Subject: weeding robot for our own fleet

We weed vegetables and beet under contract and build our own field equipment. Hand crews are getting hard to find, so we need an autonomous weeding field robot: a three-wheeled electric tool carrier that follows the rows by itself, with a hoeing tool under its middle. We would build twelve a year.

Most of our customers' tramlines are 1,800 mm apart, but some are anywhere from 1,700 to 1,950. Crops up to 0.95 m tall must pass underneath. For seedlings the tool face has to come down to 0.6 m or less above ground. At least 200 mm of height must change under power with the tool on; the rest we alter once or twice a season.

It carries 200 kg under its centre, works at 2 km/h or more and climbs a 15 % headland fully loaded. Empty, it should stay under 125 kg to spare the soil. Between farms it travels in a van, on a floor space of 1.6 x 1.2 m and through a door 1.3 m high.

Our tools have a 120 x 160 mm flange with M8 holes on a 50 mm grid and two 10 mm dowels 140 mm apart. They need 48 V at 10 A, and CAN.

It lives in dust and rain (IP54). It must stop for a person in its path, and anyone beside it must be able to stop it. The height movement must leave finger room to ISO 13854. If power fails, it must stand still and keep its height, and we must be able to push it off the field. The battery is changed in the field without tools.

This is a middle-priced machine: cost matters, but a lost day in season matters more. Ours is a small metalworking shop with two fitters. At this number we can't pay for moulds or dies.

**Design reasoning**

**What the ground does to it**

I take 110 kg empty and 200 kg of tool: 310 kg, or 3.04 kN. A 15 % slope asks 450 N, and soft soil at a rolling resistance of 0.1 asks another 300 N, so the three wheels must push 750 N. When power fails, the wheels must brake by themselves, and that stop is the worst load on almost everything above them.

**One movement for track and van**

Three legs have to stand 1.7 to 1.95 m apart across the rows, then fit on 1.6 x 1.2 m. Telescopic arms would set the track, but would leave three arms pointing three ways in the van. Arms that unbolt would pack well, but every cable would have to be parted at each farm. So one arm is fixed across the rows, and the other two swing on upright hinges at the corners of a centre node. A small swing gives tracks from 1,665 to 2,005 mm; 120° lays all three arms side by side, about 1.4 x 1.1 m.

The node is two 10 mm aluminium plates, 219 mm apart, with 20 mm hinge pins between them. A slotted steel quadrant on each swinging arm is clamped by one M12 bolt. At 50 kN of preload, a friction of 0.2 and a radius of 110 mm it holds 1,100 Nm. A braked wheel pushes 526 N at up to 1.02 m, or about 535 Nm. A spring plunger ends the inward swing at the narrowest safe track. There I estimate the centre of mass at 1.03 m up at full height, and 427 mm inside the line of the two swinging legs. When the third wheel is about to lift, only two wheels brake, so the stop is limited to about 0.35 g; with the wheels' offset it needs some 370 mm.

**The arms**

A 100 mm square tube with a 4 mm wall would weigh about the same as a truss. But its electronics would hang outside, over the crop, and every bracket would need holes. I choose a triangular truss of three 35 x 4 mm tubes at 185 mm centres, apex down, with 12 mm rod as bracing. The driver box lies inside it, and cameras clip to its chords. The price is about forty small brace welds per arm. The hardest case is a braked wheel pushing across the arm at full height: 526 N x 1.28 m is 670 Nm of twist, which puts 5.6 kN in a diagonal. That is 50 MPa, acceptable beside a weld in 6061.

**555 mm of height under a 1.3 m door**

One powered post with 555 mm of travel would stand 1.40 m tall when lowered, and miss the door. So I split the height. A 65 mm post slides 225 mm under power in two guides on the arm. A 55 mm tube telescopes out of it by another 330 mm, in seven positions 55 mm apart, held by a 10 mm index pin and a clamp. With the tube in, the post tops stand at 1.07 m. At full reach 189 mm of tube is still inside the post. A brake stop there bends the tube with about 460 Nm, some 60 MPa with its slot and an index hole taken out.

At the widest track the fixed arm's leg carries 42 % of the weight, 1.3 kN. Driving at rated torque presses the post against its two acetal bushes, 142 mm apart, and at a friction of 0.2 adds about 1.2 kN. The lift needs 2.5 kN. A Tr16x3 screw with a driven nut, turned by a 5.5 Nm gearmotor through 32 and 28 teeth, gives 2.8 kN at 28 % efficiency. A ball screw would need a smaller motor, but also a brake; this thread holds the height by itself. The chain guard hangs 46 mm below the lower guide. A post that ran up to the guide would gain 45 mm of travel, but bring its foot collar within 9 mm of the guard. So the lift stops short of that, and at both ends of travel 25 mm stays open: under the post's cap, and between collar and guard.

**Steering and drive**

A wheel on one side of its leg changes without touching the leg, but its plane stands 97.5 mm off the steering axis. Scrubbing on hard ground takes about 25 Nm, and rolling resistance at that offset 12 Nm. A 0.13 Nm motor through a 26:1 gearhead and a 27:1 worm gives 40 Nm, only 3 Nm over these estimates, so the hub motor must help by rolling the wheel. The worm doesn't lock itself, so the motor has a spring-applied brake: 0.15 Nm x 26 x 27 holds 105 Nm, against 51 Nm from a braked wheel. Taper roller bearings carry the spindle.

Without power, a 5 mm key turns the worm from its free end, behind a screw plug. It takes 4.8 Nm to slip the brake through the gearhead and 1.7 Nm to scrub the wheel, 6.5 Nm in all. Mounted like the other two, one leg's motor would reach 0.28 m inward of its tramline. There it sits on the worm's other end, so every housing has the screw holes on both faces.

For the drive I reject a chain, which would run in soil. A motor beside the wheel would stick out into the crop. Motor, brake and encoder instead slide as one cartridge into a fixed cup of 7075, and the hub turns round it on two 90 mm bearings. The motor's 1.24 Nm through 50:1 at 90 % gives 55 Nm, or 290 N per wheel and 870 N in all. The 2 Nm brake holds 100 Nm at the wheel. Three loose pins carry the torque from reducer to hub; with them screwed out, the wheel rolls free.

**Making a dozen**

Leg pieces come to 36 a year, so most pieces start from plate, tube, bar or block: laser-cut plates, sawn tube, turned and milled 6061. The trusses and the steel hinge frames are welded in jigs, and guide seats and bush bores are finished afterwards, because welding moves them. Covers with awkward shapes are printed in nylon powder. The rims are spun; nothing needs a mould or die. Motors, reducers, worm sets, bearings, drives, battery and sensors are bought. The lift nut has bearing seats of its own, so the screw's supplier must make it to drawing.

**Power, leads and stopping**

A 48 V, 25 Ah battery slides into the node and is held by a hand knob. One power and one data cable run along each arm to a box with three servo drives. An energy chain covers all 555 mm of leg travel, so no lead is touched when a leg is reset. Steering stays within 300°, so the wheel's lead can hang in a loop and needs no slip ring. A stop button stands on each arm's end, and a radar watches the way ahead. Any of them drops the contactor, removes the drives' torque and lets the brakes close.

**Building and repairing it**

Trusses and frames come first, then the node's floor, with driver boxes slid into the trusses from their roots. Guides and post follow, then the steering gear with its leg and hub motor, pushed up into the post from below. The arms are set on the node and the roof closes it. The lift motor comes out upward after its cover is unscrewed and raised and two more screws are removed; the screw thread holds the leg meanwhile. Over 80 mm above the drawn height, the arm is first propped and the post's cap removed.

**Check against the brief**

- Following the rows: not shown. Cameras and satellite receiver are there; the software has to be written and tested.
- Track 1,700 to 1,950 mm: met, 1,665 to 2,005.
- Crop of 0.95 m: met under the frame, with 1,075 mm below its lowest point, the antenna. Missed beside both tramlines: a wheel's lead reaches 0.25 m inward on one side and two more reach over 0.2 m on the other, all about 0.4 m above ground. Tall crop in those strips will be brushed. All three loops must hang along the row and still follow the full 300° of steering; their length and clips have to be worked out on a turning leg.
- Tool face at 0.6 m or less: met, 570 mm.
- Powered height of 200 mm: met, 225 mm.
- Payload of 200 kg: met by calculation; braking at full height to be tested.
- Speed: met, 2.5 km/h, if the tool's draught stays under the 570 N left on soft, level soil; to be measured.
- 15 % slope: met, 870 N against 750 N; soft soil to be tested.
- Mass: met, 110 kg against 125.
- Van: met, about 1.4 x 1.1 x 1.08 m, with the tool off and the node on its parking leg. That leg touches the ground 11 mm below the drawn height, and the lift ends 25 mm below it, so only 14 mm remains for uneven ground: folding to be tested.
- Tool flange and CAN: met, M8 on a 50 mm grid, 10 mm dowel holes 140 mm apart. 48 V at 10 A: missed; the 10 A fuse can't carry that for long and must become 15 A.
- Finger room on the lift: met, 25 mm under the cap and between foot collar and chain guard. The 45 mm of travel given up for it still leave 25 mm of travel and 30 mm of tool height to spare. Missed when the lift resets a leg to its shortest: the foot collar stops 1 mm above screw heads. Tube, chain anchor and parking leg must grow by 24 mm, which puts the lowest tool face at 594 mm.
- IP54: to be tested. The lift screw is bare and relies on wipers.
- Stopping for a person: to be tested. The radar looks ahead only; in other directions the robot creeps, led by a handset.
- Stop by anyone beside it: met, a button on each arm, about a metre away at most.
- Power failure: standing still, with 1,580 N of braking against 450 N of slope, and keeping its height, on the screw's thread, are met. Pushing takes a spanner, a 5 mm key and nine pins: with the pins out the wheels roll, and some seven turns of the key steer a leg through 90°. The slipping brake then loads the gearhead with 4.8 Nm, above its rated 2.7 Nm; to be tested, and if the maker forbids it, the brake needs a hand release. With all pins out nothing brakes, so chocks and a tow bar belong to the robot's kit. The chocks lie at the wheels before the last pins come out. On a slope a vehicle holds the robot by the tow bar, clamped to a hoop; 750 N there puts some 110 MPa in the hoop's steel tube.
- Battery change without tools: met with the arms spread; folded, an arm blocks it.
- Cost: not costed. The brace welds and milled leg pieces will dominate the labour. Lost days hang on repair times, still to be measured.

The brief sets no running time. The battery holds 1.2 kWh, which is 38 minutes at the full 1.9 kW. Ordinary work should take far less, but that must be measured.

**Open points**

Not yet in the model that follows:

- Wheel leads beside the tramlines: holds up release.
- Finger room under the foot collar: holds up release.
- 15 A tool fuse, chocks, tow bar, handset.

design.py (build123d, millimetres) builds the pieces and their assembly, and ends with product, the parts list, where each made piece names the folder of its shop programs. Its other words: bodies: what moves as one, the first standing still; joins: how the copies of a body hold; joints: a tree, each at 0 in the pose drawn; stops: copies that meet at the end of a range; couples: gears, screws, belts and cables; rolls: how it runs on the floor; cables: drawn only; order: each copy with the way it comes from, and how far; show: about six seconds of the product at work; along: threaded on before the wire is fixed; slings: cloth or cord fast to two bodies; carries: the load of its use; yearly: how many are made in a year; spec: the ratings, loads, sizes and flows of such a product; drives: what moves each axis; tools: tool points with their payload; tolerances: datums, sizes and fits that matter, by piece. Part 1 of 5:

FILE: design.py
"""Three-wheeled electric tool carrier for weeding: three truss arms on a centre node, each with a lifting, steered and driven leg."""
from functools import cache
from math import acos, atan2, cos, degrees, hypot, pi, radians, sin, tan

from build123d import *


def polar(r, angle):
    return (r * cos(radians(angle)), r * sin(radians(angle)))


def circle_of(d, count, start=0):
    return [polar(d / 2, start + 360 * k / count) for k in range(count)]


def corners(x, y):
    return [(x, y), (-x, y), (-x, -y), (x, -y)]


def both_sides(half):
    return half + [(x, -y) for x, y in reversed(half)]


# The profile of a turned piece lists (diameter, z) or (diameter, z, chamfer): up the outside, then down the bore.
CLEAR = {3: 3.4, 4: 4.5, 5: 5.5, 6: 6.6, 8: 9, 10: 11}
PITCH = {3: 0.5, 4: 0.7, 5: 0.8, 6: 1, 8: 1.25, 10: 1.5, 12: 1.75}
THREAD_DEPTH = {3: 8, 4: 9.5, 5: 15, 6: 12, 8: 18, 10: 22}
PRESS, SEAT_PRESS = 0.015, 0.05  # rolling bearings: on shafts and in clamped seats; in aluminium seats that must stay tight when warm
PIN_PRESS = 0.025  # dowel pins, in holes reamed undersize
CAP_HEAD = {3: (5.5, 2.5), 4: (7, 3), 5: (8.5, 4), 6: (10, 5), 8: (13, 6), 10: (16, 8)}  # ISO 4762: across, key
BUTTON_HEAD = {4: (7.6, 2.2, 2.5), 5: (9.5, 2.75, 3), 6: (10.5, 3.3, 4), 8: (14, 4.4, 5)}  # ISO 7380: across, high, key
HEX_HEAD = {5: (8, 3.5), 8: (13, 5.3), 12: (18, 7.5)}  # ISO 4017: flats, high
SUNK = 2.24  # ISO 10642: head to thread diameter
FINGER_GAP, SHIM = 25, 0.5  # the gap of ISO 13854; laminated shims, peeled to suit

# Layout. Arm 1 is fixed and points across the rows; arms 2 and 3 swing. The robot drives along y.
REACH = 1070
ARM_ANGLE = {1: 180, 2: -60, 3: 60}
STEER_ANGLE = {1: 0, 2: 60, 3: -60}
AXLE_Z = 190
WHEEL_OFFSET = 97.5
SWING_OUT, SWING_IN, SWING_FOLD = 19, 10, 120  # track 2000; track 1665, at which a brake stop with the payload at full height lifts no wheel; all arms side by side
LIFT_DOWN, LIFT_UP, EXTENSION = 25, 200, 330  # clearance under the node's bolts 545 to 1100
STEER_RANGE = 150

# Truss: three chords, apex down
CHORD_D, CHORD_WALL, CHORD_GAP = 35, 4, 185  # the wall is sized for payload and traction beside the welds
TOP_Z = 800
LOW_Z = TOP_Z - CHORD_GAP * sin(radians(60))
ROOT = 177.5
PLUG_COLLAR, SOCKET_COLLAR, SPIGOT_D, SPIGOT = 15, 20, CHORD_D - 2 * CHORD_WALL - 0.1, 25
CHORD_START, CHORD_END = ROOT + PLUG_COLLAR, REACH - 15
BRACE_D, BRACE_SPAN, BRACE_RUN = 12, CHORD_GAP - CHORD_D, 135
BRACE_ANGLE = degrees(atan2(BRACE_RUN, BRACE_SPAN))
FIRST_APEX, BAY, BAYS = 235, 165, 4
END_RUNGS = (215, 900)
PLUG = [(CHORD_D, 0, 1), (CHORD_D, PLUG_COLLAR), (SPIGOT_D, PLUG_COLLAR), (SPIGOT_D, PLUG_COLLAR + SPIGOT, 1), (0, PLUG_COLLAR + SPIGOT), (0, 0)]
HOOP_D, HOOP_WALL, HOOP_R, HOOP_DROOP = 20, 1.5, 40, 50
HOOP_INSERT, HOOP_OUT, HOOP_SLANT = 40, 22, 120
SOCKET = [(SPIGOT_D, -SPIGOT, 1), (SPIGOT_D, 0), (CHORD_D, 0), (CHORD_D, SOCKET_COLLAR, 1.5), (20.4, SOCKET_COLLAR, 0.5), (20.4, -SPIGOT)]
SOCKET_SCREW_Z, HOOP_HOLE = 12, 6.5

# Node
PLATE_T, CLEARANCE, NODE_HEIGHT = 10, 595, 219
FLOOR_Z = CLEARANCE + PLATE_T
ROOF_Z = FLOOR_Z + NODE_HEIGHT
HINGE_OUT, HINGE_SIDE = 160, 125
HINGE_X = HINGE_OUT * cos(radians(60)) - HINGE_SIDE * sin(radians(60))
HINGE_Y = HINGE_OUT * sin(radians(60)) + HINGE_SIDE * cos(radians(60))
HINGES = [(HINGE_X, -HINGE_Y), (HINGE_X, HINGE_Y)]
NODE_OUTLINE = both_sides([(100, 62), (-12, 238), (-190, 150)])
NODE_R, TOP_WINDOW_R, WINDOW_R = 24, 7, 10
TOP_WINDOWS = [[(x, s * y) for x, y in window] for window in ([(-148, 38), (-148, 140), (-58, 140)], [(-118, 14), (-58, 14), (-58, 82)]) for s in (1, -1)]
PIN_D, PIN_END_D, PIN_END = 19.97, 16, 9
PIN_TIP = PIN_END_D - 0.03
PIN = [(PIN_TIP, -PIN_END, 0.5), (PIN_TIP, 0), (PIN_D, 0, 0.5), (PIN_D, NODE_HEIGHT, 0.5), (PIN_TIP, NODE_HEIGHT), (PIN_TIP, NODE_HEIGHT + PIN_END, 0.5),
       (0, NODE_HEIGHT + PIN_END), (0, -PIN_END)]
KEEPER_D, KEEPER_T = 28, 3
ROOT_T, ROOT_WIDTH = 20, 230
ROOT_X = -ROOT + ROOT_T / 2
ROOT_SCREWS, ROOT_BORE = (-60, 0, 60), (18, 14)
ROOT_DOWELS, ROOT_DOWEL = (-100, 100), (10, 20, 11)  # diameter, length, and how deep it is driven; they take the frame's shear and yaw
ROOT_WINDOWS = [[(-68, 175), (68, 175), (0, 70)], *([(92 * s, 30), (36 * s, 30), (36 * s, 60), (92 * s, 147)] for s in (1, -1))]
CHORD_SCREWS = [(-CHORD_GAP / 2, TOP_Z - FLOOR_Z), (CHORD_GAP / 2, TOP_Z - FLOOR_Z), (0, LOW_Z - FLOOR_Z)]
TOOL_GRID = [(x, y) for x in (-50, 0, 50) for y in (-50, 0, 50)]  # M8 on a 50 grid
TOOL_DOWELS, TOOL_DOWEL_D, TOOL_SOCKET_AT = [(0, 70), (0, -70)], 10, (78, 0)  # for a tool flange of 120 x 160, which leaves clamp nuts and socket free
BAR, BAR_WALL, BAR_R = 35, 3, 4.5
BAR_START, BAR_END = -24, HINGE_SIDE + CHORD_GAP / 2 + 20
VENT_D, CRUSH_HOLE, CRUSH_BORE, CRUSH_GRIP = 5, 22, 17, 24
CRUSH_SLEEVE = [(CRUSH_HOLE - 0.1, 0, 1.5), (CRUSH_HOLE - 0.1, BAR, 1.5), (CRUSH_BORE, BAR), (CRUSH_BORE, CRUSH_GRIP), (CLEAR[10], CRUSH_GRIP), (CLEAR[10], 0)]  # the chamfers take flush welds
BUSH_D, BUSH_FLANGE, BUSH_LENGTH = 23, 2, 20  # flanged polymer bush 20 x 23
SLEEVE_D, SLEEVE_BORE = 28, 22.6
SLEEVE_LENGTH = NODE_HEIGHT - 2 * BUSH_FLANGE - 0.3
SLEEVE = [(SLEEVE_D, 0, 1.5), (SLEEVE_D, SLEEVE_LENGTH), (SLEEVE_BORE, SLEEVE_LENGTH), (SLEEVE_BORE, 0)]  # the chamfer takes a flush weld
QUADRANT_T, QUADRANT_R, QUADRANT_HUB, SLOT_R, SLOT_W = 6, 128, 32, 110, 13.2
CLAMP_ANGLE, CLAMP_D, CLAMP_HOLE, CLAMP_RELIEF, QUADRANT_END = 60, 12, 13.5, 18, 10
QUADRANT_Z = FLOOR_Z + BUSH_FLANGE
HINGE_POST = TOP_Z - BAR / 2 - QUADRANT_Z - QUADRANT_T
END_POST = TOP_Z - LOW_Z
LOWER_BAR = BAR_END - 1.5 * BAR


def about_hinges(r, angle):
    """A place beside each hinge, mirrored."""
    return [(HINGE_X + polar(r, angle)[0], s * (HINGE_Y - polar(r, angle)[1])) for s in (-1, 1)]


CLAMPS = about_hinges(SLOT_R, CLAMP_ANGLE)
SWING_PIN, SWING_PIN_THREAD, SWING_PIN_R, SWING_PIN_ANGLE, SWING_PIN_PULL = 12, (20, 1.5), 84, 78, BUSH_FLANGE + QUADRANT_T  # an index plunger under each quadrant
SWING_PINS = about_hinges(SWING_PIN_R, SWING_PIN_ANGLE)
SCALE, SCALE_SPAN, SENSOR, SENSOR_SCREWS, SENSOR_GAP = (1.5, 5), (32, 184), (12, 26, 12), [(0, 7), (0, -7)], 0.8
SENSOR_R, SENSOR_ANGLE = QUADRANT_R + SCALE[0] + SENSOR_GAP + SENSOR[0] / 2, 57
SENSOR_PLACES = [Pos(x, y, FLOOR_Z) * Rot(0, 0, s * SENSOR_ANGLE) for (x, y), s in zip(about_hinges(SENSOR_R, SENSOR_ANGLE), (1, -1))]
PARK_AT, PARK_LEG, PARK_SWING, PARK_SCREWS = (-208, 50, 622), (25, 615), 98, [(24, -4), (-24, -4)]  # hinge; side and length; 8 degrees past upright

# Battery and power box
BATTERY, BATTERY_NOSE = (95, 220, 181), (36, 12, 16)
BED, FENCE, BED_SCREWS, RAMP = (103.5, 125, 11), 8, [(22, 20), (74, 100)], (15, 15)  # ramp: length and angle; it begins 1 under the quadrant's face
BATTERY_X, BATTERY_Y, BATTERY_Z = -ROOT + ROOT_T, -55, FLOOR_Z + BED[2]
DOCK, DOCK_SCREWS = (64, 22, 45), [(-25, 0), (25, 0)]
DOCK_AT = (BATTERY_X + BATTERY[0] / 2, BATTERY_Y - DOCK[1] / 2)
KNOB_AT = (103, 95)  # on the root plate
POWER_BOX, POWER_WALL = (124, 160, 94), 3
POWER_X, POWER_Y, POWER_Z = -90, -60, ROOF_Z - POWER_BOX[1] / 2
POWER_LID_SCREWS = [(x, y) for x in (-55, 10) for y in (-73, 73)]  # clear of the hinge post
POWER_FOAM, POWER_PIP, POWER_SEAL_W = 2, (6, 1.4), 12  # the lid bears on pips, which squeeze its foam by 30%
POWER_HANGERS = [(-88, -82), (-42, -128)]
POWER_BOARD, POWER_BOARD_AT, POWER_BOARD_HOLES = (108, 96), (0, 17), corners(50, 44)
BATTERY_STUDS, CONTACTOR_STUDS = [(-38, -39), (38, -39)], [(-23, -39), (13, -39)]
OUTLET_PLUGS = {name: (-6 + 13 * n, -1) for n, name in enumerate(("arm 1", "arm 2", "arm 3", "tool", "chopper"))}
DATA_PLUGS = {name: (-38, 42 - 9 * n) for n, name in enumerate(("arm 1", "arm 2", "arm 3", "computer"))}
CONVERTER_PLUG, COIL_PLUG, RELAY_PLUG, TOOL_PLUG, SWING_PLUGS = (-48, -4), (-30, 5), (-4, 15), (-4, 42), [(26, 42), (26, 33)]
CONTACTOR_AT, CONTACTOR_SCREW = (-22, -54), 26
POWER_R, BOSS_H, BOSS_D, LID_BOSS_D, HANGER_BOSS, INSERT_HOLE = 7, 8, 8, 12, (16, 14), (6, 12)
BOARD_T, BOARD_HOLE, TAPPING_PILOT = 1.6, 3.2, (2.3, 9.5)
RECEIVER, RECEIVER_AT, RECEIVER_SCREWS = (84, 76, 24), (-108, 106), [(-72, 100), (-95, 74)]
RECEIVER_HOLES = [(x - RECEIVER_AT[0], y - RECEIVER_AT[1]) for x, y in RECEIVER_SCREWS]
DOME, DOME_AT = (46, 22), (-120, 112)  # across, and high above the top plate; it stands in the middle of the far window
ROOF_UNITS = {"Converter": ((-34, 82), (46, 61, 26)), "Brake chopper": ((-34, -4), (44, 100, 26)), "Safety relay": ((58, 0), (40, 84, 32))}  # under the top plate, which cools them
UNIT_LUG = (9, 2)

# Driver box, hung in each truss
BOX_U, BOX_LENGTH, BOX_W, BOX_H, BOX_FLANGE, SHEET, BEND_R = 600, 300, 84, 50, 70, 1.5, 2
CLIP_Y, CLIP_W, CLIP_T = 63, 12, 0.5  # DIN 3016: a band of 12 has a hole of 5.3
LID_Z = TOP_Z - CHORD_D / 2 - CLIP_T
TRAY_Z = LID_Z - SHEET - BOX_H
BOX_CLIPS = [(x, y) for x in (-95, 85) for y in (-CLIP_Y, CLIP_Y)]
DRIVE, DRIVE_X, DRIVE_SCREW = (42, 70, 26), (-12, 32, 76), 26
LEG_BOARD, LEG_BOARD_X, LEG_BOARD_HOLES, STANDOFF = (96, 72), -85, corners(43, 31), 8
TRUNK_PLUG, DATA_PLUG, BRAKE_PLUGS = (-40, 13), (-42, -3), {"steering": (22, -31), "wheel": (31, -31)}
DRIVE_PLUGS, DRIVE_SIGNAL_PLUGS = [(33, y) for y in (28, 19.5, 11)], [(x, 0) for x in (-12, 8, 30)]
SENSOR_PLUGS = {"upper switch": (-12, -11), "lower switch": (-2, -11), "limit switch": (9, -11), "read head": (22, -11), "stop button": (35, -11)}
NUT_HOLE, STANDOFF_HOLE, HATCH_NUT_HOLE, NUT_H = 6.4, 4.2, 5.4, 2
HATCH_X, HATCH, HATCH_OPENING, HATCH_SEAL_W = -17, (266, 112), (234, 74), 7
HATCH_SCREWS = [(x, y) for x in (-138, -15, 110) for y in (-50, 50)]
FOAM = 3  # in gaps of 2: the hatch bears on its clinch nuts, and the lid's ends stand one bend radius off the tray
ENTRY_WINDOW, ENTRY_PITCH, ENTRY_Z = (56, 30), 13, 23
COMPUTER_U, COMPUTER, COMPUTER_FLANGE, COMPUTER_CLIPS = 277, (108, 96, 40), 8, [(x, y) for x in (3, 41) for y in (-CLIP_Y, CLIP_Y)]
COMPUTER_SOCKETS = {"trunk": (-1, 30), "antenna": (-1, 10), "far camera": (-1, -10), "receiver": (-1, -30), "front camera": (1, -28), "lamp": (1, -4), "near camera": (1, 20)}  # end, and place across
LAMP_U, ANTENNA_U, TIE_U, TIE, STOP_LEAD = 850, 425, 850, (4.8, 1.2, 210), 5  # tie: width, thickness, and the side of the chord on which it holds the stop button's lead

# Sensors. Each lies on a side face of a truss, on P-clips round both of its chords; that face looks 30 degrees down.
CAMERA, CAMERA_CLIP, CAMERA_LENS, CAMERA_LEAD, LUG_T = (170, 38, 22), 35, 50, 12, 3  # a side camera's two clips stand so far either way along the arm
CAMERA_SCREW, CAMERA_SLANT = hypot(CAMERA_CLIP, CLIP_Y), degrees(atan2(CLIP_Y, CAMERA_CLIP))
NEAR_CAMERA_U, FAR_CAMERA_U = 635, 483
SENSOR_U, SENSOR_PLATE, SENSOR_CLIPS = 400, (164, 144, 3), corners(52, CLIP_Y)  # on the fixed arm's leading face
FRONT_CAMERA_Y, RADAR_Y, RADAR, RADAR_FOOT, RADAR_SCREW, FACE_TILT = -35, 22, (64, 56, 26), (96, 44), 41, 30
SENSOR_WINDOWS = [(0, FRONT_CAMERA_Y, 110, 36), (0, RADAR_Y, 56, 28), (-65, RADAR_Y, 18, 50), (65, RADAR_Y, 18, 50)]  # centre and size

# Leg head. Places are from the post's axis, x outward along the arm.
COLLAR_Z, COLLAR_LIP = 507, 2  # at the lift's end the collar leaves a finger gap under the chain guard
POST_D, POST_WALL, POST_LENGTH = 65, 4.8, 543
POST_Z = COLLAR_Z + COLLAR_LIP
POST_TOP = POST_Z + POST_LENGTH
SCREW_X, LEAD_D, LEAD_PITCH, LEAD_SEAT = -62, 16, 3, 4
PINION_AT = (-89, 36)
HEAD_T, HEAD_START, BULKHEAD_X, BULKHEAD_T, BULKHEAD_SKIM = 6, -161, -114, 12, 2
SEAT_X = BULKHEAD_X - BULKHEAD_SKIM
HEAD_Z = TOP_Z - HEAD_T / 2
HEAD_OUTLINE = [(HEAD_START, -BRACE_SPAN / 2), (-70, -BRACE_SPAN / 2), (-70, -41), (-16, -41), (-16, BRACE_SPAN / 2), (HEAD_START, BRACE_SPAN / 2)]
HEAD_SCREWS = [(-102, -22), (-48, 36), (-42, -29)]
HEAD_DOWELS, HEAD_DOWEL, GUIDE_DOWEL = [(-80, -28), (-26, 38)], (6, 16, 10), (12, 24, 14)
SWITCH_ANGLE, SWITCH_RADII, SWITCH_EYE, SWITCH_H, MARK = 155, (46, 56), 5.5, 9, (14, 2)  # each end switch watches the post for a shallow pocket
SWITCH_SCREWS = [polar(r, SWITCH_ANGLE) for r in SWITCH_RADII]
COVER_EARS = [(-120, 54), (-96, 0), (SCREW_X, -34)]
STOP_AT, STOP_HOLE, POST_WAY, PINION_WAY = (-31, 59), 16.2, 68, 44
BULKHEAD_TOP, SEAT_TOP, CHORD_VENT = HEAD_Z - LOW_Z, 17, 10
BULKHEAD_OUTLINE = both_sides([(-24, 42), (18, 42), (130, 70), (BULKHEAD_TOP, 70)])
STIFFENER, STIFFENER_Z = (30, 70, 5, 6), LOW_Z + 10  # takes the lower guide's twist up to the head plate
STIFFENER_COPES = (CHORD_D + 0.2, CHORD_D + 11)  # on the lower chord, and round that chord's bead on the bulkhead
GUIDE_H, GUIDE_R, GUIDE_BORE, GUIDE_BOSS, GUIDE_SCREW_Y = 30, 41, 71, (11, 47), 31
UPPER_TAIL = [(-46, GUIDE_BOSS[1]), (-60, 62), (BULKHEAD_X + 1, 62), (BULKHEAD_X + 1, -34), (-70, -GUIDE_R)]
LOWER_TAIL = [(-20, GUIDE_BOSS[1]), (-60, GUIDE_R), (SEAT_X, GUIDE_R), (SEAT_X, -GUIDE_R)]
UPPER_Z, LOWER_Z = HEAD_Z - GUIDE_H, LOW_Z - GUIDE_H / 2
BUSH_SEAT = (76.4, 2.1)  # each bush hangs by its flange in a counterbore; the head plate shuts the upper one in, and the key the lower
GUIDE_BUSH = [(71.08, 0, 0.7), (71.08, GUIDE_H - BUSH_SEAT[1]), (76, GUIDE_H - BUSH_SEAT[1]), (76, GUIDE_H - 0.1), (65.35, GUIDE_H - 0.1, 0.7), (65.35, 0, 0.7)]
KEYWAY_W, KEYWAY_FLOOR, KEYWAY_R, OVERRUN = 10.15, 29.2, 2.5, 3  # the end switches trip so far within the lift's range
KEY, KEY_TIP, KEY_Z, KEY_SCREW_Z = (9.98, 12, 63), 29.4, 3, (14, 24)  # 150 mm2 of flank: 9 MPa at the rated steering torque, 11 in a brake stop
KEY_SEAT, BUSH_SLOT = (10, KEY_TIP + KEY[1]), (10.6, KEY_Z - 0.1)  # width and floor, in the lower guide and in its bush
FELT, FELT_DEEP = (10.5, 5.5, 3), 5  # an oiled wiper near each end of the key
FELT_Z = (2, KEY[2] - 2 - FELT[2])
KEYWAY = (round(LOWER_Z + KEY_Z - POST_Z - LIFT_DOWN - 2), round(LOWER_Z + KEY_Z + KEY[2] - POST_Z + LIFT_UP + 2))
MARK_Z = (round(LOWER_Z + GUIDE_H + SWITCH_EYE - POST_Z - LIFT_DOWN + OVERRUN - MARK[0] / 2), round(UPPER_Z - SWITCH_EYE - POST_Z + LIFT_UP - OVERRUN + MARK[0] / 2))
NUT_BEARING, NUT_COLLAR, NUT_WAY = (25, 42, 9), 4, 36  # 71905
NUT_SEAT, NUT_BORE, NUT_SEAL, WIPER = 2 * NUT_BEARING[2] + NUT_COLLAR, NUT_BEARING[1] - PRESS, (25, 35, 7), (21, 4)
MOTOR_D, MOTOR_PILOT, MOTOR_SCREWS, MOTOR_SOCKET = 42, 22, circle_of(34, 4, 0), (135, -90)  # socket: angle and height
MOTOR_BORE, LEAD_WAY = MOTOR_D + 1, LEAD_D + 4
MOUNT_D, MOUNT_DROP, MOUNT_EAR, MOUNT_SCREWS = MOTOR_BORE - 0.06, 5, (10, 3), [polar(30.5, 40), polar(30.5, 240)]
MOUNT_H, MOTOR_Z = MOUNT_DROP + HEAD_T + MOUNT_EAR[1], HEAD_Z - MOUNT_DROP
MODULE, GEAR_HUB, GEAR_W, BACKLASH, GEAR_SCREW_Z, GEAR_SCREW_WAY = 1.5, 12, 8, 0.12, 6, 5
NUT_GEAR, MOTOR_GEAR = dict(teeth=28, bore=25, hub=33, key=5, key_to=13.9), dict(teeth=32, bore=12, hub=21, key=4, key_to=7.8)  # the motor and its mount rise past the nut gear's tips
MESH_ANGLE = degrees(atan2(PINION_AT[1], PINION_AT[0] - SCREW_X))
PINION_ANGLE = MESH_ANGLE + 180 / MOTOR_GEAR["teeth"]
COVER_GAP, COVER_WALL, COVER_H, COVER_TAB, COVER_LOBE = 1.5, 2, 17, (11, 5), (12, 7)
TURRET_H = POST_TOP - LIFT_UP - FINGER_GAP - HEAD_Z - HEAD_T
GUARD_SCREWS = [(-56, -27), (-76, -27)]
COLLAR_H, COLLAR_R, EAR_R, COLLAR_LUG, CLAMP_Y, COLLAR_SLIT = 22, 40.5, 13, (15, 55), 46, 3
SLIT_ANGLE, POST_SLIT = 60, 100  # the collar draws the slit end of the post onto the extension tube
PLUNGER_ANGLE, PLUNGER_BOSS, PLUNGER_THREAD, PLUNGER_PIN, PLUNGER_PULL = 130, (13, 52), (16, 1.5), 10, 12
PLUNGER_Z, PLUNGER_NOSE, INDEX_HOLE, INDEX_PITCH = COLLAR_Z + COLLAR_H / 2, 19, 10.2, 55
CAP_H, CAP_R, CAP_SPIGOT, CAP_SPIGOT_D, CAP_HOLLOW = 18, 36, 20, 55.2, (39, 28)
DOG_SCREWS, DOG_HEAD, SLIDE_KEY = (50, 70), 31.5, (7.95, 4, 32)
CHAIN_X, CHAIN_Y, CHAIN_R, CHAIN, CHAIN_LINK = -20, -58, 38, (20, 30), 25
CHAIN_SCREW_Y, CHAIN_EYE, CHAIN_END = (-52, -64), 10, 20
CHAIN_FACE = CHAIN_X + CHAIN_R - CHAIN[0] / 2
TUBE_D, TUBE_WALL, TUBE_Z, TUBE_LENGTH, TUBE_SEAT, TUBE_SLOT = 55, 6, COLLAR_Z - 4, 525, (44, 92), (8.6, 23.2)  # telescopes in the post
CROSS_PIN, CROSS_PIN_Z = (8, TUBE_D - 1), 26
INDEX_Z = [PLUNGER_Z - TUBE_Z + z for z in range(0, EXTENSION + 1, INDEX_PITCH)]
COLLAR_BORE = [(TUBE_D + 2, 0), (TUBE_D + 1, 0.5), (TUBE_D + 1, COLLAR_LIP), (POST_D + 0.2, COLLAR_LIP), (POST_D + 0.2, COLLAR_H - 0.5), (POST_D + 1.2, COLLAR_H), (0, COLLAR_H), (0, 0)]

# Steering gear. Heights are from the housing's underside
HOUSING_H, HOUSING_R, HOUSING_BACK, BEARING_CAP_H, FLANGE_T = 65, 40, -62, 16, 8
HOUSING_Z = TUBE_Z - FLANGE_T - BEARING_CAP_H - HOUSING_H
LOWER_TAPER, UPPER_TAPER, STEER_SEAL = (35, 62, 18), (25, 47, 15), (45, 65, 8)  # 32007, 32005
LOWER_TAPER_Z, WHEEL_Z, RING_Z, UPPER_TAPER_Z = 9, 30, 50, 63
HOUSING_BORE, HOUSING_WAIST, CUP_BORE, SEAL_BORE = 60, 56, LOWER_TAPER[1] - SEAT_PRESS, STEER_SEAL[1] - SEAT_PRESS
CAP_BORE, WHEEL_TIPS = UPPER_TAPER[1] - SEAT_PRESS, HOUSING_BORE - 1  # the cap's bore takes the upper cup and the tube foot's pilot; the worm wheel's tips clear the housing
WORM_X, WORM_Z, WORM_BEARING, WORM_SPAN, WORM_RATIO = -37, 40, (10, 26, 8), 24, 27  # 7000
WORM_BORE, WORM_SCREWS = WORM_BEARING[1] - PRESS, corners(17.5, 17.5)
CAP_SCREWS = circle_of(70, 7)
READ_ANGLE, READ_Z = -77, 55
STOP_PIN_X, STOP_PIN, STRIKER, READ_HEAD_D = -44, (8, 14), (6, 14), 8  # pins: diameter, depth of hole
LIMIT_T, LIMIT_FACE_D, LIMIT_SCREWS = 12, 99, [polar(55, 165), polar(55, 195)]
STRIKER_LENGTH, STRIKER_GAP = 26, 1  # the pin is pressed in until its tip passes the limit switch at this gap
LEAD_CLIP, LEAD_CLIP_SCREW = (8, 9, 13), (-26, 11)  # cable, width, tail; y and z on the housing's back
LEG_TOP = HOUSING_Z - 12
LEG_SEAT, LEG_SPIGOT, SPINDLE_SPIGOT, FOOT_SPIGOT = 61, 61.08, 55, 45  # the leg is warmed and shrunk onto both
CONE_SEAT, WHEEL_SEAT, SPINDLE_THREAD, SPINDLE_BORE, SPINDLE_HOLLOW = LOWER_TAPER[0] - 0.01, 30, (20, 1), 12, (48, -14)
SPINDLE = [(LEG_SPIGOT, -12 - SPINDLE_SPIGOT, 1), (LEG_SPIGOT, -12), (70, -12), (70, -2, 0.5), (STEER_SEAL[0], -2), (STEER_SEAL[0], LOWER_TAPER_Z, 1),
           (CONE_SEAT, LOWER_TAPER_Z), (CONE_SEAT, WHEEL_Z, 0.7), (WHEEL_SEAT, WHEEL_Z), (WHEEL_SEAT, RING_Z - 0.5, 0.5), (UPPER_TAPER[0], RING_Z - 0.5), (UPPER_TAPER[0], 76, 0.5),
           (SPINDLE_THREAD[0], 76), (SPINDLE_THREAD[0], 86, 1), (SPINDLE_BORE, 86), (SPINDLE_BORE, SPINDLE_HOLLOW[1]), SPINDLE_HOLLOW, (SPINDLE_HOLLOW[0], -12 - SPINDLE_SPIGOT, 0.5)]
SPINDLE_KEY, KEY_FLOOR, STRIKER_Z = (8, 7, 18), 11, -7
BEARING_CAP = [(59.96, -5, 0.5), (59.96, 0), (80, 0, 0.5), (80, BEARING_CAP_H, 0.5), (CAP_BORE, BEARING_CAP_H, 0.5), (CAP_BORE, -2), (41, -2), (41, -5)]
FOOT_WEB = (36, 7, 17)  # across, from and to; it stiffens the flange, and keeps what enters by the index holes off the bearings
TUBE_SPIGOT = (TUBE_SEAT[0] - 0.1, TUBE_SEAT[1] - 2, 32)  # across, long, bore; bonded in the tube, where a brake stop's 285 Nm put 5 MPa on its ends
TUBE_PILOT = CAP_BORE - 0.05
TUBE_FOOT = [(TUBE_PILOT, -2, 0.4), (TUBE_PILOT, 0), (80, 0, 0.5), (80, FLANGE_T, 1), (TUBE_SPIGOT[0], FLANGE_T), (TUBE_SPIGOT[0], FLANGE_T + TUBE_SPIGOT[1], 1),
             (TUBE_SPIGOT[2], FLANGE_T + TUBE_SPIGOT[1]), (TUBE_SPIGOT[2], FOOT_WEB[2]), (0, FOOT_WEB[2]),
             (0, FOOT_WEB[1]), FOOT_WEB[:2], (FOOT_WEB[0], -2)]
SPIGOT_INDEX_Z = [FLANGE_T + z for z in INDEX_Z if z < TUBE_SPIGOT[1]]
WORM_CAP = [(25.94, SHIM - 8, 0.5), (25.94, 0), (44, 0), (44, 5, 1), (0, 5), (0, -5), (20, -5), (20, SHIM - 8)]
WORM_CAP_SCREWS = [(0, 17.5), (0, -17.5)]
WORM_PLUG, WORM_KEY = 8, (5, 6)  # behind the plug a key fits the worm, to steer without power: across flats, and deep
MOTOR_BOX, MOTOR_BOX_WALL, MOTOR_BOX_R, MOTOR_BOX_LENGTH, MOTOR_LID_T, MOTOR_GLAND = 50, 2, 3, 58, 4, 12
BOX_VENT, BOX_VENT_AT = 5, (10, 22)  # above the motor's axis, and from the housing
GEARHEAD_END, WINDING_D, WINDING_END, STEERING_END = 52, 40, 88, 118  # motor, brake and encoder stand out of the box, in the air
ANCHOR_T, ANCHOR_BEND, ANCHOR_ARM, ANCHOR_SCREWS = 3, 3, (-61, -45, 8), [(-53, 0), (-53, -20)]  # arm: its two sides and its end
ANCHOR_EYE = COLLAR_Z + CHAIN_EYE - HOUSING_Z - HOUSING_H
ANCHOR_H = ANCHOR_EYE + 8
CHAIN_FIXED = COLLAR_Z + COLLAR_H + LIFT_DOWN + FINGER_GAP  # also the chain guard's lower end
CHAIN_TOP = CHAIN_FIXED + CHAIN_END + (LIFT_UP + EXTENSION) // 2  # the loop stands high enough for lift and extension together

# Lower leg and foot. The foot's heights are from the axle.
LEG_D, LEG_WALL, FOOT_TOP, LEG_SCREW = 70, 5, 46, 13
LEG_LENGTH = LEG_TOP - AXLE_Z - FOOT_TOP
LOWER_LEG = [(LEG_D, 0), (LEG_D, LEG_LENGTH), (LEG_SEAT, LEG_LENGTH, 0.5), (LEG_SEAT, LEG_LENGTH - SPINDLE_SPIGOT - 1), (LEG_D - 2 * LEG_WALL, LEG_LENGTH - SPINDLE_SPIGOT - 1),
             (LEG_D - 2 * LEG_WALL, FOOT_SPIGOT + 1), (LEG_SEAT, FOOT_SPIGOT + 1), (LEG_SEAT, 0, 0.5)]
LEG_HOLE, FOOT_HOLLOW, FOOT_BORE, FOOT_GLAND = 6.2, (40, 40), 14.5, (16, 12)
FOOT = [(LEG_D, -36, 9), (LEG_D, FOOT_TOP), (LEG_SPIGOT, FOOT_TOP), (LEG_SPIGOT, FOOT_TOP + FOOT_SPIGOT, 1), (FOOT_HOLLOW[0], FOOT_TOP + FOOT_SPIGOT), FOOT_HOLLOW, (0, FOOT_HOLLOW[1]), (0, -36)]
FOOT_FLAT, FOOT_FLAT_TOP, FOOT_PILOT, AXLE_SCREWS = 24, 34, (22, 6), corners(16, 16)
FOOT_SCREWS, FOOT_SCREW_SEAT = (-13, 13), (11, 27)  # they plug two threads for a crop divider; seat: across, and from the axis
COUPLER_AT, COUPLER_Z, COUPLER_LENGTH, COUPLER_NECK, COUPLER_D = (-56, 13), 247, 105, 22, 25
HOLDER_Z, HOLDER_H, HOLDER_T, HOLDER_SPAN, HOLDER_ANGLE, HOLDER_SCREWS = 279, 34, 4, (155, 226), 215, (8, 26)
HOLDER_JAW, HOLDER_WALL, HOLDER_BARB = 16, 2.5, 0.7  # height and wall of the jaws, and how far each springs as the coupler snaps in
SADDLE_Z, SADDLE, LEG_CLIP = 364, (26, 18), (LEAD_CLIP[0], CLIP_W, COUPLER_AT[1])
SADDLE_X = COUPLER_AT[0] + LEG_CLIP[0] / 2 + CLIP_T

# Hub motor. z runs along the axle, from the leg's axis outward
HUB_BEARING, HUB_BEARING_Z, HUB_SEAL, ROTOR_BEARING = (90, 115, 13), (56, 101), (100, 115, 9), (10, 19, 5)  # 61818, 6800
REAR_Z, STATOR_Z, FRONT_Z, BEARING_END, REDUCER_Z, OUTPUT_Z, HUB_END = 80, 87, 111, 114, 123, 154, 121
AXLE_END = BEARING_END - 0.5  # so that the front shield clamps the inner rings
FRONT_BEARING_Z, WAVE_GAP = 112, 1.5
WAVE_Z = FRONT_BEARING_Z + ROTOR_BEARING[2]
STUB_AXLE = [(21.97, 19, 0.5), (21.97, FOOT_FLAT), (62, FOOT_FLAT, 0.5), (62, 37), (HUB_SEAL[0], 37, 1), (HUB_SEAL[0], 53.5), (96, HUB_BEARING_Z[0]), (90, HUB_BEARING_Z[0]), (90, AXLE_END, 0.7),
             (70, AXLE_END, 0.5), (70, REAR_Z - 1), (67, REAR_Z - 1), (67, 48), (16, 48), (16, 19)]
REAR_SHIELD = [(69.96, REAR_Z, 0.4), (69.96, STATOR_Z, 0.4), (19, STATOR_Z, 0.3), (19, STATOR_Z - 5), (16, STATOR_Z - 5), (16, REAR_Z)]
FRONT_SHIELD = [(69.96, FRONT_Z, 0.4), (69.96, BEARING_END), (96, BEARING_END), (96, REDUCER_Z, 0.5), (50, REDUCER_Z, 0.3), (50, 121), (16, 121), (16, WAVE_Z + WAVE_GAP), (19, WAVE_Z + WAVE_GAP), (19, FRONT_Z, 0.3)]
ROTOR_SHAFT = [(7.98, 55, 0.4), (7.98, 81), (10, 81, 0.3), (10, STATOR_Z), (12.5, STATOR_Z), (12.5, 89), (24.96, 89, 0.5), (24.96, 109, 0.5), (12.5, 109), (12.5, FRONT_BEARING_Z), (10, FRONT_BEARING_Z), (10, 120, 0.3), (7.98, 120), (7.98, 134, 0.4), (0, 134), (0, 55)]
SHAFT_FLAT, SHAFT_FLATS = 3, ((55, 79), (122, 134))
BRAKE_SCREWS, BRAKE_SCREW_Z, MOTOR_TIES, LEAD_HOLE = circle_of(44, 2), 56, circle_of(60, 3, 30), ((0, 29.5), 6.5)
REDUCER_SCREWS, OUTPUT_SCREWS, HUB_SCREWS, WHEEL_BOLTS = circle_of(80, 6), circle_of(42, 6), circle_of(126, 6, 30), circle_of(158, 6)
WHEEL_RATIO = 50
HUB_SPACER = [(96, HUB_BEARING_Z[0] + HUB_BEARING[2], 0.3), (96, HUB_BEARING_Z[1], 0.3), (90.1, HUB_BEARING_Z[1], 0.3), (90.1, HUB_BEARING_Z[0] + HUB_BEARING[2], 0.3)]
RIM_T, RIM_SEAT, RIM_WIDTH, RIM_FLANGE, RIM_HOLE, RIM_BEND = 2.5, 203, 64, 230, 136.4, 6  # 2.50-8 divided rim
HUB_FACE = WHEEL_OFFSET - RIM_T
# The outer rings turn under the load. They go into the hub warmed to 120 C, with retaining compound, and stay tight to 70 C; C4 leaves them play in frost.
HUB_BORE, HUB_FLANGE = HUB_BEARING[1] - 0.07, 12
HUB = [(126, 45, 1), (126, HUB_FACE - HUB_FLANGE), (174, HUB_FACE - HUB_FLANGE, 1), (174, HUB_FACE, 1), (136, HUB_FACE), (136, HUB_END, 1),
       (HUB_BORE, HUB_END, 1), (HUB_BORE, HUB_BEARING_Z[1]), (109, HUB_BEARING_Z[1]), (109, HUB_BEARING_Z[0] + HUB_BEARING[2]), (HUB_BORE, HUB_BEARING_Z[0] + HUB_BEARING[2]), (HUB_BORE, 45, 1)]
DRIVE_DISC, DRIVE_PINS, DRIVE_PIN = (92, 24, 6), circle_of(76, 3, 30), (10, 7, 5, 14)  # pin: thread, its point's diameter and length, whole length
DRIVE_PIN_HOLE, CAP_FLOOR = DRIVE_PIN[1] + 0.2, OUTPUT_Z + DRIVE_DISC[2] + 1
CAP_TOP = CAP_FLOOR + 8
HUB_CAP = [(HUB_BORE - 0.07, BEARING_END + 0.3, 0.5), (HUB_BORE - 0.07, HUB_END), (136, HUB_END), (136, 127, 1), (112, 127), (112, CAP_TOP, 3), (0, CAP_TOP), (0, CAP_FLOOR), (104, CAP_FLOOR), (104, BEARING_END + 0.3, 0.5)]
O_RING_GROOVE = (112, 116, 2.65)  # floor, start and width, for an O-ring 112 x 2
TYRE_D, TYRE_W = 2 * AXLE_Z, 85  # 3.50-8

UP = (Align.CENTER, Align.CENTER, Align.MIN)
DOWN = (Align.CENTER, Align.CENTER, Align.MAX)
CUT = Mode.SUBTRACT


def turned_points(profile):
    """The profile as (radius, z), with its chamfers."""
    spots, out = [Vector(p[0] / 2, p[1]) for p in profile], []
    for k, (p, here) in enumerate(zip(profile, spots)):
        out += [here + (spots[(k + way) % len(spots)] - here).normalized() * p[2] for way in (-1, 1)] if len(p) > 2 else [here]
    return [(v.X, v.Y) for v in out]


def half_section(profile):
    return Plane.XZ * Face(Wire.make_polygon(turned_points(profile)))


def tube_profile(bore, d, z0, z1):
    return [(d, z0), (d, z1), (bore, z1), (bore, z0)]


def rounded(points, r):
    """A polygon with round corners."""
    face = Face(Wire.make_polygon(points))
    face = face if face.normal_at().Z > 0 else Face(Wire.make_polygon(points[::-1]))
    return face.fillet_2d(r, face.vertices())


def sector(r, first, last):
    """A slice of a disc, between two angles less than 180 apart."""
    rim = Edge.make_three_point_arc(polar(r, first), polar(r, (first + last) / 2), polar(r, last))
    return Face(Wire([Edge.make_line((0, 0), polar(r, first)), rim, Edge.make_line(polar(r, last), (0, 0))]))


def facing(origin, way, across=None):
    """A place whose z points the given way."""
    return Plane(origin, x_dir=across, z_dir=way).location


def at_height(points, z, way=1):
    return [Pos(x, y, z) * Rot(90 - 90 * way, 0, 0) for x, y in points]


def round_about(r, z, angles):
    return [facing((*polar(r, a), z), (*polar(1, a), 0)) for a in angles]


def drill_point(d):
    return (d - PITCH[d]) / 2 / tan(radians(70))


@cache
def tapped(d):
    """The room of a blind tapped hole, from z = 0 down: the thread, then three pitches of tap drill."""
    depth = THREAD_DEPTH[d]
    core, end = d - PITCH[d], depth + 3 * PITCH[d]
    return Solid.revolve(half_section([(d, 0), (d, -depth), (core, -depth), (core, -end), (0, -end - drill_point(d)), (0, 0)]), 360, Axis.Z)


def dowel_hole(d, _, deep):
    """The room of a pressed dowel, from z = 0 down."""
    return Solid.make_cylinder((d - PIN_PRESS) / 2, deep + 1, Plane.XY.offset(-deep - 1))


def tip_radius(teeth, **_):
    return MODULE * (teeth + 2) / 2


def gear_blank(teeth, bore, hub, **_):
    tip = 2 * tip_radius(teeth)
    return [(hub, 0, 0.5), (hub, GEAR_HUB), (tip, GEAR_HUB), (tip, GEAR_HUB + GEAR_W), (bore, GEAR_HUB + GEAR_W), (bore, 0, 0.5)]


def gear_outline(teeth):
    """Involute teeth of 20 degrees, one of them on +x."""
    pitch = MODULE * teeth / 2
    base, root, tip = pitch * cos(radians(20)), pitch - 1.25 * MODULE, pitch + MODULE
    involute = lambda r: degrees(tan(acos(min(base / r, 1))) - acos(min(base / r, 1)))
    half = lambda r: 90 / teeth - degrees(BACKLASH / 2 / pitch) + involute(pitch) - involute(r)
    flank = [root, base, (base + pitch) / 2, pitch, (pitch + tip) / 2, tip]
    tooth = [(r, -half(r)) for r in flank] + [(r, half(r)) for r in reversed(flank)]
    return Face(Wire.make_polygon([polar(r, a + 360 * k / teeth) for k in range(teeth) for r, a in tooth]))


# ---------------------------------------------------------------- node

def unit_lugs(size):
    return [(0, s * (size[1] - UNIT_LUG[0]) / 2) for s in (1, -1)]


UNIT_SCREWS = [(x, y + dy) for (x, y), size in ROOF_UNITS.values() for _, dy in unit_lugs(size)]
ROOT_DOWEL_HOLES = [(ROOT_X, y) for y in ROOT_DOWELS]
SENSOR_HOLES = [tuple((place * Pos(x, y)).position)[:2] for place in SENSOR_PLACES for x, y in SENSOR_SCREWS]
PARK_HOLES = [(PARK_AT[1] + y, PARK_AT[2] - FLOOR_Z + z) for y, z in PARK_SCREWS]


@cache
def make_top_plate():
    with BuildPart() as plate:
        extrude(rounded(NODE_OUTLINE, NODE_R), PLATE_T)
        for window in TOP_WINDOWS:
            extrude(rounded(window, TOP_WINDOW_R), PLATE_T, mode=CUT)
        for d, spots in ((PIN_END_D, HINGES), (ROOT_DOWEL[0], ROOT_DOWEL_HOLES), (4, UNIT_SCREWS)):
            with Locations(*spots):
                Hole(d / 2)
        with Locations(*at_height([(ROOT_X, y) for y in ROOT_SCREWS], PLATE_T)):
            CounterSinkHole(CLEAR[8] / 2, SUNK * 4, counter_sink_angle=90)
        with Locations(*at_height(POWER_HANGERS + RECEIVER_SCREWS, PLATE_T)):
            CounterSinkHole(CLEAR[5] / 2, SUNK * 2.5, counter_sink_angle=90)
    return plate.part


def bed_screws():
    return [(BATTERY_X + x, BATTERY_Y + y) for x, y in BED_SCREWS]


def dock_screws():
    return [(DOCK_AT[0] + x, DOCK_AT[1] + y) for x, y in DOCK_SCREWS]


@cache
def make_bottom_plate():
    with BuildPart() as plate:
        extrude(rounded(NODE_OUTLINE, NODE_R), PLATE_T)
        with Locations(*at_height([(ROOT_X, y) for y in ROOT_SCREWS], 0, -1)):
            CounterSinkHole(CLEAR[8] / 2, SUNK * 4, counter_sink_angle=90)
        with Locations(*at_height(dock_screws(), 0, -1)):
            CounterSinkHole(CLEAR[5] / 2, SUNK * 2.5, counter_sink_angle=90)
        with Locations(*at_height(CLAMPS, PLATE_T)):
            CounterSinkHole(CLAMP_HOLE / 2, CLAMP_RELIEF / 2, counter_sink_angle=90)
        for d, spots in ((PIN_END_D, HINGES), (ROOT_DOWEL[0], ROOT_DOWEL_HOLES), (SWING_PIN_THREAD[0], SWING_PINS), (TOOL_DOWEL_D, TOOL_DOWELS), (COUPLER_D + 0.5, [TOOL_SOCKET_AT]),
                         (8, TOOL_GRID), (5, bed_screws()), (4, SENSOR_HOLES)):
            with Locations(*spots):
                Hole(d / 2)
    return plate.part


def on_root_edges(spots):
    return [facing((x, y, ROOT_T / 2), (0, way, 0)) for y, way in ((0, -1), (NODE_HEIGHT, 1)) for x in spots]


@cache
def make_root_plate():
    """Carries the fixed arm. It stands on its edge y = 0; the chords bear on z = 0."""
    with BuildPart() as plate:
        with BuildSketch():
            Rectangle(ROOT_WIDTH, NODE_HEIGHT, align=(Align.CENTER, Align.MIN))
        extrude(amount=ROOT_T)
        for window in ROOT_WINDOWS:
            extrude(rounded(window, WINDOW_R), ROOT_T, mode=CUT)
        with Locations(*at_height(CHORD_SCREWS, ROOT_T)):
            CounterBoreHole(CLEAR[10] / 2, ROOT_BORE[0] / 2, ROOT_BORE[1])
        with Locations(KNOB_AT):
            Hole(CLEAR[8] / 2)
        with Locations(*PARK_HOLES):
            Hole(3)
        with Locations(*on_root_edges(ROOT_SCREWS)):
            add(tapped(8), mode=CUT)
        with Locations(*on_root_edges(ROOT_DOWELS)):
            add(dowel_hole(*ROOT_DOWEL), mode=CUT)
    return plate.part


@cache
def make_hinge_pin():
    with BuildPart() as pin:
        revolve(half_section(PIN), Axis.Z)
        with Locations(Pos(0, 0, NODE_HEIGHT + PIN_END), Pos(0, 0, -PIN_END) * Rot(180, 0, 0)):
            add(tapped(8), mode=CUT)
    return pin.part


@cache
def make_keeper():
    with BuildPart() as keeper:
        Cylinder(KEEPER_D / 2, KEEPER_T, align=UP)
        Hole(CLEAR[8] / 2)
    return keeper.part


def bar_section(side=BAR, wall=BAR_WALL, r=BAR_R):
    return rounded(corners(side / 2, side / 2), r) - rounded(corners(side / 2 - wall, side / 2 - wall), r - wall)


TOP_BAR_SCREWS, LOWER_BAR_SCREW = (HINGE_SIDE - CHORD_GAP / 2, HINGE_SIDE + CHORD_GAP / 2), HINGE_SIDE - BAR / 2


@cache
def make_top_bar():
    """Along x from the hinge. The chords bear on -y, each on a crush sleeve."""
    with BuildPart() as bar:
        extrude(Plane.YZ.offset(BAR_START) * bar_section(), BAR_END - BAR_START)
        Hole(SLEEVE_D / 2 + 0.05)
        with Locations(*[facing((x, BAR / 2, 0), (0, 1, 0)) for x in TOP_BAR_SCREWS]):
            Hole(CRUSH_HOLE / 2)
    return bar.part


@cache
def make_lower_bar():
    with BuildPart() as bar:
        extrude(Plane.YZ * bar_section(), LOWER_BAR)
        with Locations(facing((LOWER_BAR_SCREW, BAR / 2, 0), (0, 1, 0))):
            Hole(CRUSH_HOLE / 2)
    return bar.part


@cache
def make_crush_sleeve():
    """Welded into both walls of a bar, it takes a frame screw's preload and the chord's pull."""
    with BuildPart() as sleeve:
        revolve(half_section(CRUSH_SLEEVE), Axis.Z)
    return sleeve.part


@cache
def make_hinge_post():
    with BuildPart() as post:
        extrude(bar_section(), HINGE_POST)
        with Locations(facing((BAR / 2, 0, LOW_Z - QUADRANT_Z - QUADRANT_T), (1, 0, 0))):
            Hole(VENT_D / 2, 2 * BAR_WALL)
    return post.part


@cache
def make_end_post():
    with BuildPart() as post:
        extrude(bar_section(), END_POST)
    return post.part


@cache
def make_hinge_sleeve():
    with BuildPart() as sleeve:
        revolve(half_section(SLEEVE), Axis.Z)
        with Locations(Pos(0, 0, SLEEVE_LENGTH), Rot(180, 0, 0)):
            Cylinder(BUSH_D / 2, BUSH_LENGTH + 10, align=DOWN, mode=CUT)
    return sleeve.part

@cache
def make_quadrant():
    """Swings with the arm; its long slot ends the swing at the clamp bolt's square neck, and the short one, at the swing pin, before the robot can tip"""
    first, last = CLAMP_ANGLE - SWING_OUT, CLAMP_ANGLE + SWING_FOLD
    neck = degrees(atan2(CLAMP_D / 2 + 0.03, SLOT_R - CLAMP_D / 2))
    slot = sector(SLOT_R + SLOT_W / 2, first - neck, last + neck) - Face(Wire.make_circle(SLOT_R - SLOT_W / 2))
    with BuildPart() as quadrant:
        with BuildSketch() as outline:
            Circle(QUADRANT_HUB)
            add(sector(QUADRANT_R, first - QUADRANT_END, last + QUADRANT_END))
            fillet([v for v in outline.vertices() if v.Y != 0], 6)
            add(slot, mode=CUT)
            SlotArc(CenterArc((0, 0), SWING_PIN_R, SWING_PIN_ANGLE + SWING_IN, -SWING_IN - SWING_OUT - 2, mode=Mode.PRIVATE), SWING_PIN + 0.4, mode=CUT)
            Circle(SLEEVE_D / 2 + 0.05, mode=CUT)
        extrude(amount=QUADRANT_T)
    return quadrant.part


@cache
def make_battery_bed():
    """The battery slides on it, between its fence and the root plate, and down its ramp onto the quadrant"""
    with BuildPart() as bed:
        Box(BED[0], BED[1], BED[2] + FENCE, align=Align.MIN)
        with Locations((0, 0, BED[2])):
            Box(BED[0] - FENCE, BED[1], FENCE, align=Align.MIN, mode=CUT)
        with Locations(Pos(0, BED[1] - RAMP[0], BED[2]) * Rot(-RAMP[1], 0, 0)):
            Box(BED[0] - FENCE, 2 * RAMP[0], FENCE, align=Align.MIN, mode=CUT)
        with Locations(*at_height(BED_SCREWS, BED[2])):
            CounterSinkHole(CLEAR[5] / 2, SUNK * 2.5 + 0.5, counter_sink_angle=90)
    return bed.part


def entry_window(more=0):
    return rounded(corners(ENTRY_WINDOW[0] / 2 + more, ENTRY_WINDOW[1] / 2 + more), 6 + more)


CONTACTOR_HOLES = [(CONTACTOR_AT[0] + s * CONTACTOR_SCREW, CONTACTOR_AT[1]) for s in (1, -1)]
POWER_HOLES = [(POWER_BOARD_AT[0] + x, POWER_BOARD_AT[1] + y) for x, y in POWER_BOARD_HOLES]
SIDE_ENTRIES = [Plane((POWER_BOX[0] / 2 - SHEET, y, 55), x_dir=(0, 1, 0), z_dir=(1, 0, 0)) for y in (34, -34)]


@cache
def make_power_box():
    """Back wall at z = 0, open toward +z; it hangs by its side +y."""
    w, h, depth = POWER_BOX
    hangers = [facing((x - POWER_X, h / 2, POWER_Y - y), (0, 1, 0)) for x, y in POWER_HANGERS]
    with BuildPart() as box:
        extrude(rounded(corners(w / 2, h / 2), POWER_R), depth)
        extrude(Pos(0, 0, POWER_WALL) * rounded(corners(w / 2 - POWER_WALL, h / 2 - POWER_WALL), POWER_R - POWER_WALL), depth, mode=CUT)
        with Locations(*POWER_LID_SCREWS):
            Cylinder(LID_BOSS_D / 2, depth, align=UP)
            Cylinder(POWER_PIP[0] / 2, depth + POWER_PIP[1], align=UP)
        with Locations(*POWER_HOLES, *CONTACTOR_HOLES):
            Cylinder(BOSS_D / 2, POWER_WALL + BOSS_H, align=UP)
        with Locations(*hangers):
            Cylinder(HANGER_BOSS[0] / 2, HANGER_BOSS[1], align=DOWN)
            Cylinder(INSERT_HOLE[0] / 2, INSERT_HOLE[1], align=DOWN, mode=CUT)
        with Locations(*at_height(POWER_LID_SCREWS, depth + POWER_PIP[1]), *at_height(POWER_HOLES + CONTACTOR_HOLES, POWER_WALL + BOSS_H)):
            Cylinder(TAPPING_PILOT[0] / 2, TAPPING_PILOT[1], align=DOWN, mode=CUT)
        for entry in SIDE_ENTRIES:
            extrude(entry * entry_window(), POWER_WALL, both=True, mode=CUT)
            extrude(entry * entry_window(4), -POWER_WALL, mode=CUT)
    return box.part


@cache
def make_power_lid():
    with BuildPart() as lid:
        extrude(rounded(corners(POWER_BOX[0] / 2, POWER_BOX[1] / 2), POWER_R), SHEET)
        extrude(entry_window(), SHEET, mode=CUT)
        with Locations(*POWER_LID_SCREWS):
            Hole(CLEAR[3] / 2)
    return lid.part


@cache
def make_power_seal():
    """Drawn at its free thickness."""
    w, h, _ = POWER_BOX
    with BuildPart() as seal:
        extrude(rounded(corners(w / 2, h / 2), POWER_R), POWER_FOAM)
        extrude(rounded(corners(w / 2 - POWER_SEAL_W, h / 2 - POWER_SEAL_W - 2), 3), POWER_FOAM, mode=CUT)
        with Locations(*POWER_LID_SCREWS):
            Hole(POWER_PIP[0] / 2 + 0.25)
    return seal.part


def board(size, holes):
    with BuildPart() as plate:
        Box(*size, BOARD_T, align=UP)
        with Locations(*holes):
            Hole(BOARD_HOLE / 2)
    return plate.part


@cache
def make_power_board():
    return board(POWER_BOARD, POWER_BOARD_HOLES)


@cache
def make_leg_board():
    return board(LEG_BOARD, LEG_BOARD_HOLES)


# ---------------------------------------------------------------- truss

def tube(d, wall, length):
    with BuildPart() as piece:
        with BuildSketch():
            Circle(d / 2)
            Circle(d / 2 - wall, mode=CUT)
        extrude(amount=length)
    return piece.part


@cache
def make_top_chord():
    return tube(CHORD_D, CHORD_WALL, CHORD_END - CHORD_START)


@cache
def make_lower_chord():
    return tube(CHORD_D, CHORD_WALL, REACH + BULKHEAD_X - BULKHEAD_T - CHORD_START)


@cache
def make_diagonal():
    length = hypot(BRACE_RUN, BRACE_SPAN)
    with BuildPart() as brace:
        Cylinder(BRACE_D / 2, length + 2 * BRACE_D)
        for way in (1, -1):
            split(bisect_by=Plane((0, 0, way * length / 2), z_dir=(-way * sin(radians(BRACE_ANGLE)), 0, way * cos(radians(BRACE_ANGLE)))), keep=Keep.BOTTOM)
    return brace.part


@cache
def make_rung():
    with BuildPart() as rung:
        Cylinder(BRACE_D / 2, BRACE_SPAN)
    return rung.part


@cache
def make_chord_plug():
    with BuildPart() as plug:
        revolve(half_section(PLUG), Axis.Z)
        Hole(5)
    return plug.part


@cache
def make_hoop_socket():
    with BuildPart() as socket:
        revolve(half_section(SOCKET), Axis.Z)
        with Locations(facing((0, 0, SOCKET_SCREW_Z), (1, 0, 0))):
            Cylinder(3, CHORD_D, align=UP, mode=CUT)
    return socket.part


@cache
def make_hoop():
    """Carrying handle and bumper; its ends enter the sockets along -x, and set screws pass through their lower walls."""
    knee, corner = (HOOP_OUT, 0), (HOOP_OUT + HOOP_SLANT * cos(radians(HOOP_DROOP)), -HOOP_SLANT * sin(radians(HOOP_DROOP)))
    side = [(-HOOP_INSERT, 0), knee, corner]
    with BuildPart() as hoop:
        with BuildLine() as path:
            FilletPolyline([(x, -CHORD_GAP / 2, z) for x, z in side] + [(x, CHORD_GAP / 2, z) for x, z in reversed(side)], radius=HOOP_R)
        with BuildSketch(Plane((-HOOP_INSERT, -CHORD_GAP / 2, 0), z_dir=(1, 0, 0))):
            Circle(HOOP_D / 2)
            Circle(HOOP_D / 2 - HOOP_WALL, mode=CUT)
        sweep(path=path.wire())
        with Locations(*[(SOCKET_SCREW_Z - SOCKET_COLLAR, s * CHORD_GAP / 2) for s in (1, -1)]):
            Cylinder(HOOP_HOLE / 2, HOOP_D, align=DOWN, mode=CUT)
    return hoop.part


def mount_screws():
    return [(PINION_AT[0] + x, PINION_AT[1] + y) for x, y in MOUNT_SCREWS]


@cache
def make_head_plate():
    with BuildPart() as plate:
        with BuildSketch() as outline:
            add(rounded(HEAD_OUTLINE, 3))
            Circle(POST_WAY / 2, mode=CUT)
            fillet([v for v in outline.vertices() if abs(hypot(v.X, v.Y) - POST_WAY / 2) < 0.01 and v.X > -17], 1)
        extrude(amount=HEAD_T)
        for d, spots in ((NUT_WAY, [(SCREW_X, 0)]), (PINION_WAY, [PINION_AT]), (STOP_HOLE, [STOP_AT]), (CLEAR[8], HEAD_SCREWS), (HEAD_DOWEL[0], HEAD_DOWELS), (3, COVER_EARS),
                         (CLEAR[4], mount_screws())):
            with Locations(*spots):
                Hole(d / 2)
    return plate.part


@cache
def make_bulkhead():
    """Ties the lower chord to the head plate; x runs up from that chord. The lower guide's seat and dowel hole are cut after welding."""
    with BuildPart() as plate:
        extrude(rounded(BULKHEAD_OUTLINE, 4), BULKHEAD_T)
        with Locations((SEAT_TOP, 0)):
            Box(2 * GUIDE_H, BRACE_SPAN, BULKHEAD_SKIM, align=(Align.MAX, Align.CENTER, Align.MIN), mode=CUT)
        with Locations((0, GUIDE_SCREW_Y), (0, -GUIDE_SCREW_Y)):
            Hole(CLEAR[10] / 2)
        Hole(GUIDE_DOWEL[0] / 2)
    return plate.part


@cache
def make_stiffener():
    """Its foot reaches down behind the lower guide's seat, and is coped and welded onto the lower chord, which keeps the open end square."""
    deep, wide, wall, r = STIFFENER
    with BuildPart() as stiffener:
        with BuildSketch():
            RectangleRounded(deep, wide, r)
            RectangleRounded(deep - 2 * wall, wide - 2 * wall, r - wall, mode=CUT)
        extrude(amount=HEAD_Z - STIFFENER_Z)
        for side, d in zip((-1, 1), STIFFENER_COPES):
            with Locations(facing((side * deep / 2, 0, LOW_Z - STIFFENER_Z), (side, 0, 0))):
                Hole(d / 2, deep / 2)
    return stiffener.part


def drive_screws():
    return [(x, s * DRIVE_SCREW) for x in DRIVE_X for s in (1, -1)]


def standoffs():
    return [(LEG_BOARD_X + x, y) for x, y in LEG_BOARD_HOLES]


@cache
def make_driver_tray():
    half = [(BOX_FLANGE, BOX_H - SHEET / 2), (BOX_W / 2 - SHEET / 2, BOX_H - SHEET / 2), (BOX_W / 2 - SHEET / 2, SHEET / 2)]
    with BuildPart() as tray:
        with BuildSketch(Plane.YZ):
            with BuildLine():
                FilletPolyline(half + [(-y, z) for y, z in reversed(half)], radius=BEND_R + SHEET / 2)
            trace(line_width=SHEET)
        extrude(amount=BOX_LENGTH / 2, both=True)
        for d, spots in ((NUT_HOLE, BOX_CLIPS), (CLEAR[4], drive_screws() + HATCH_SCREWS), (STANDOFF_HOLE, standoffs())):
            with Locations(*spots):
                Hole(d / 2)
    return tray.part
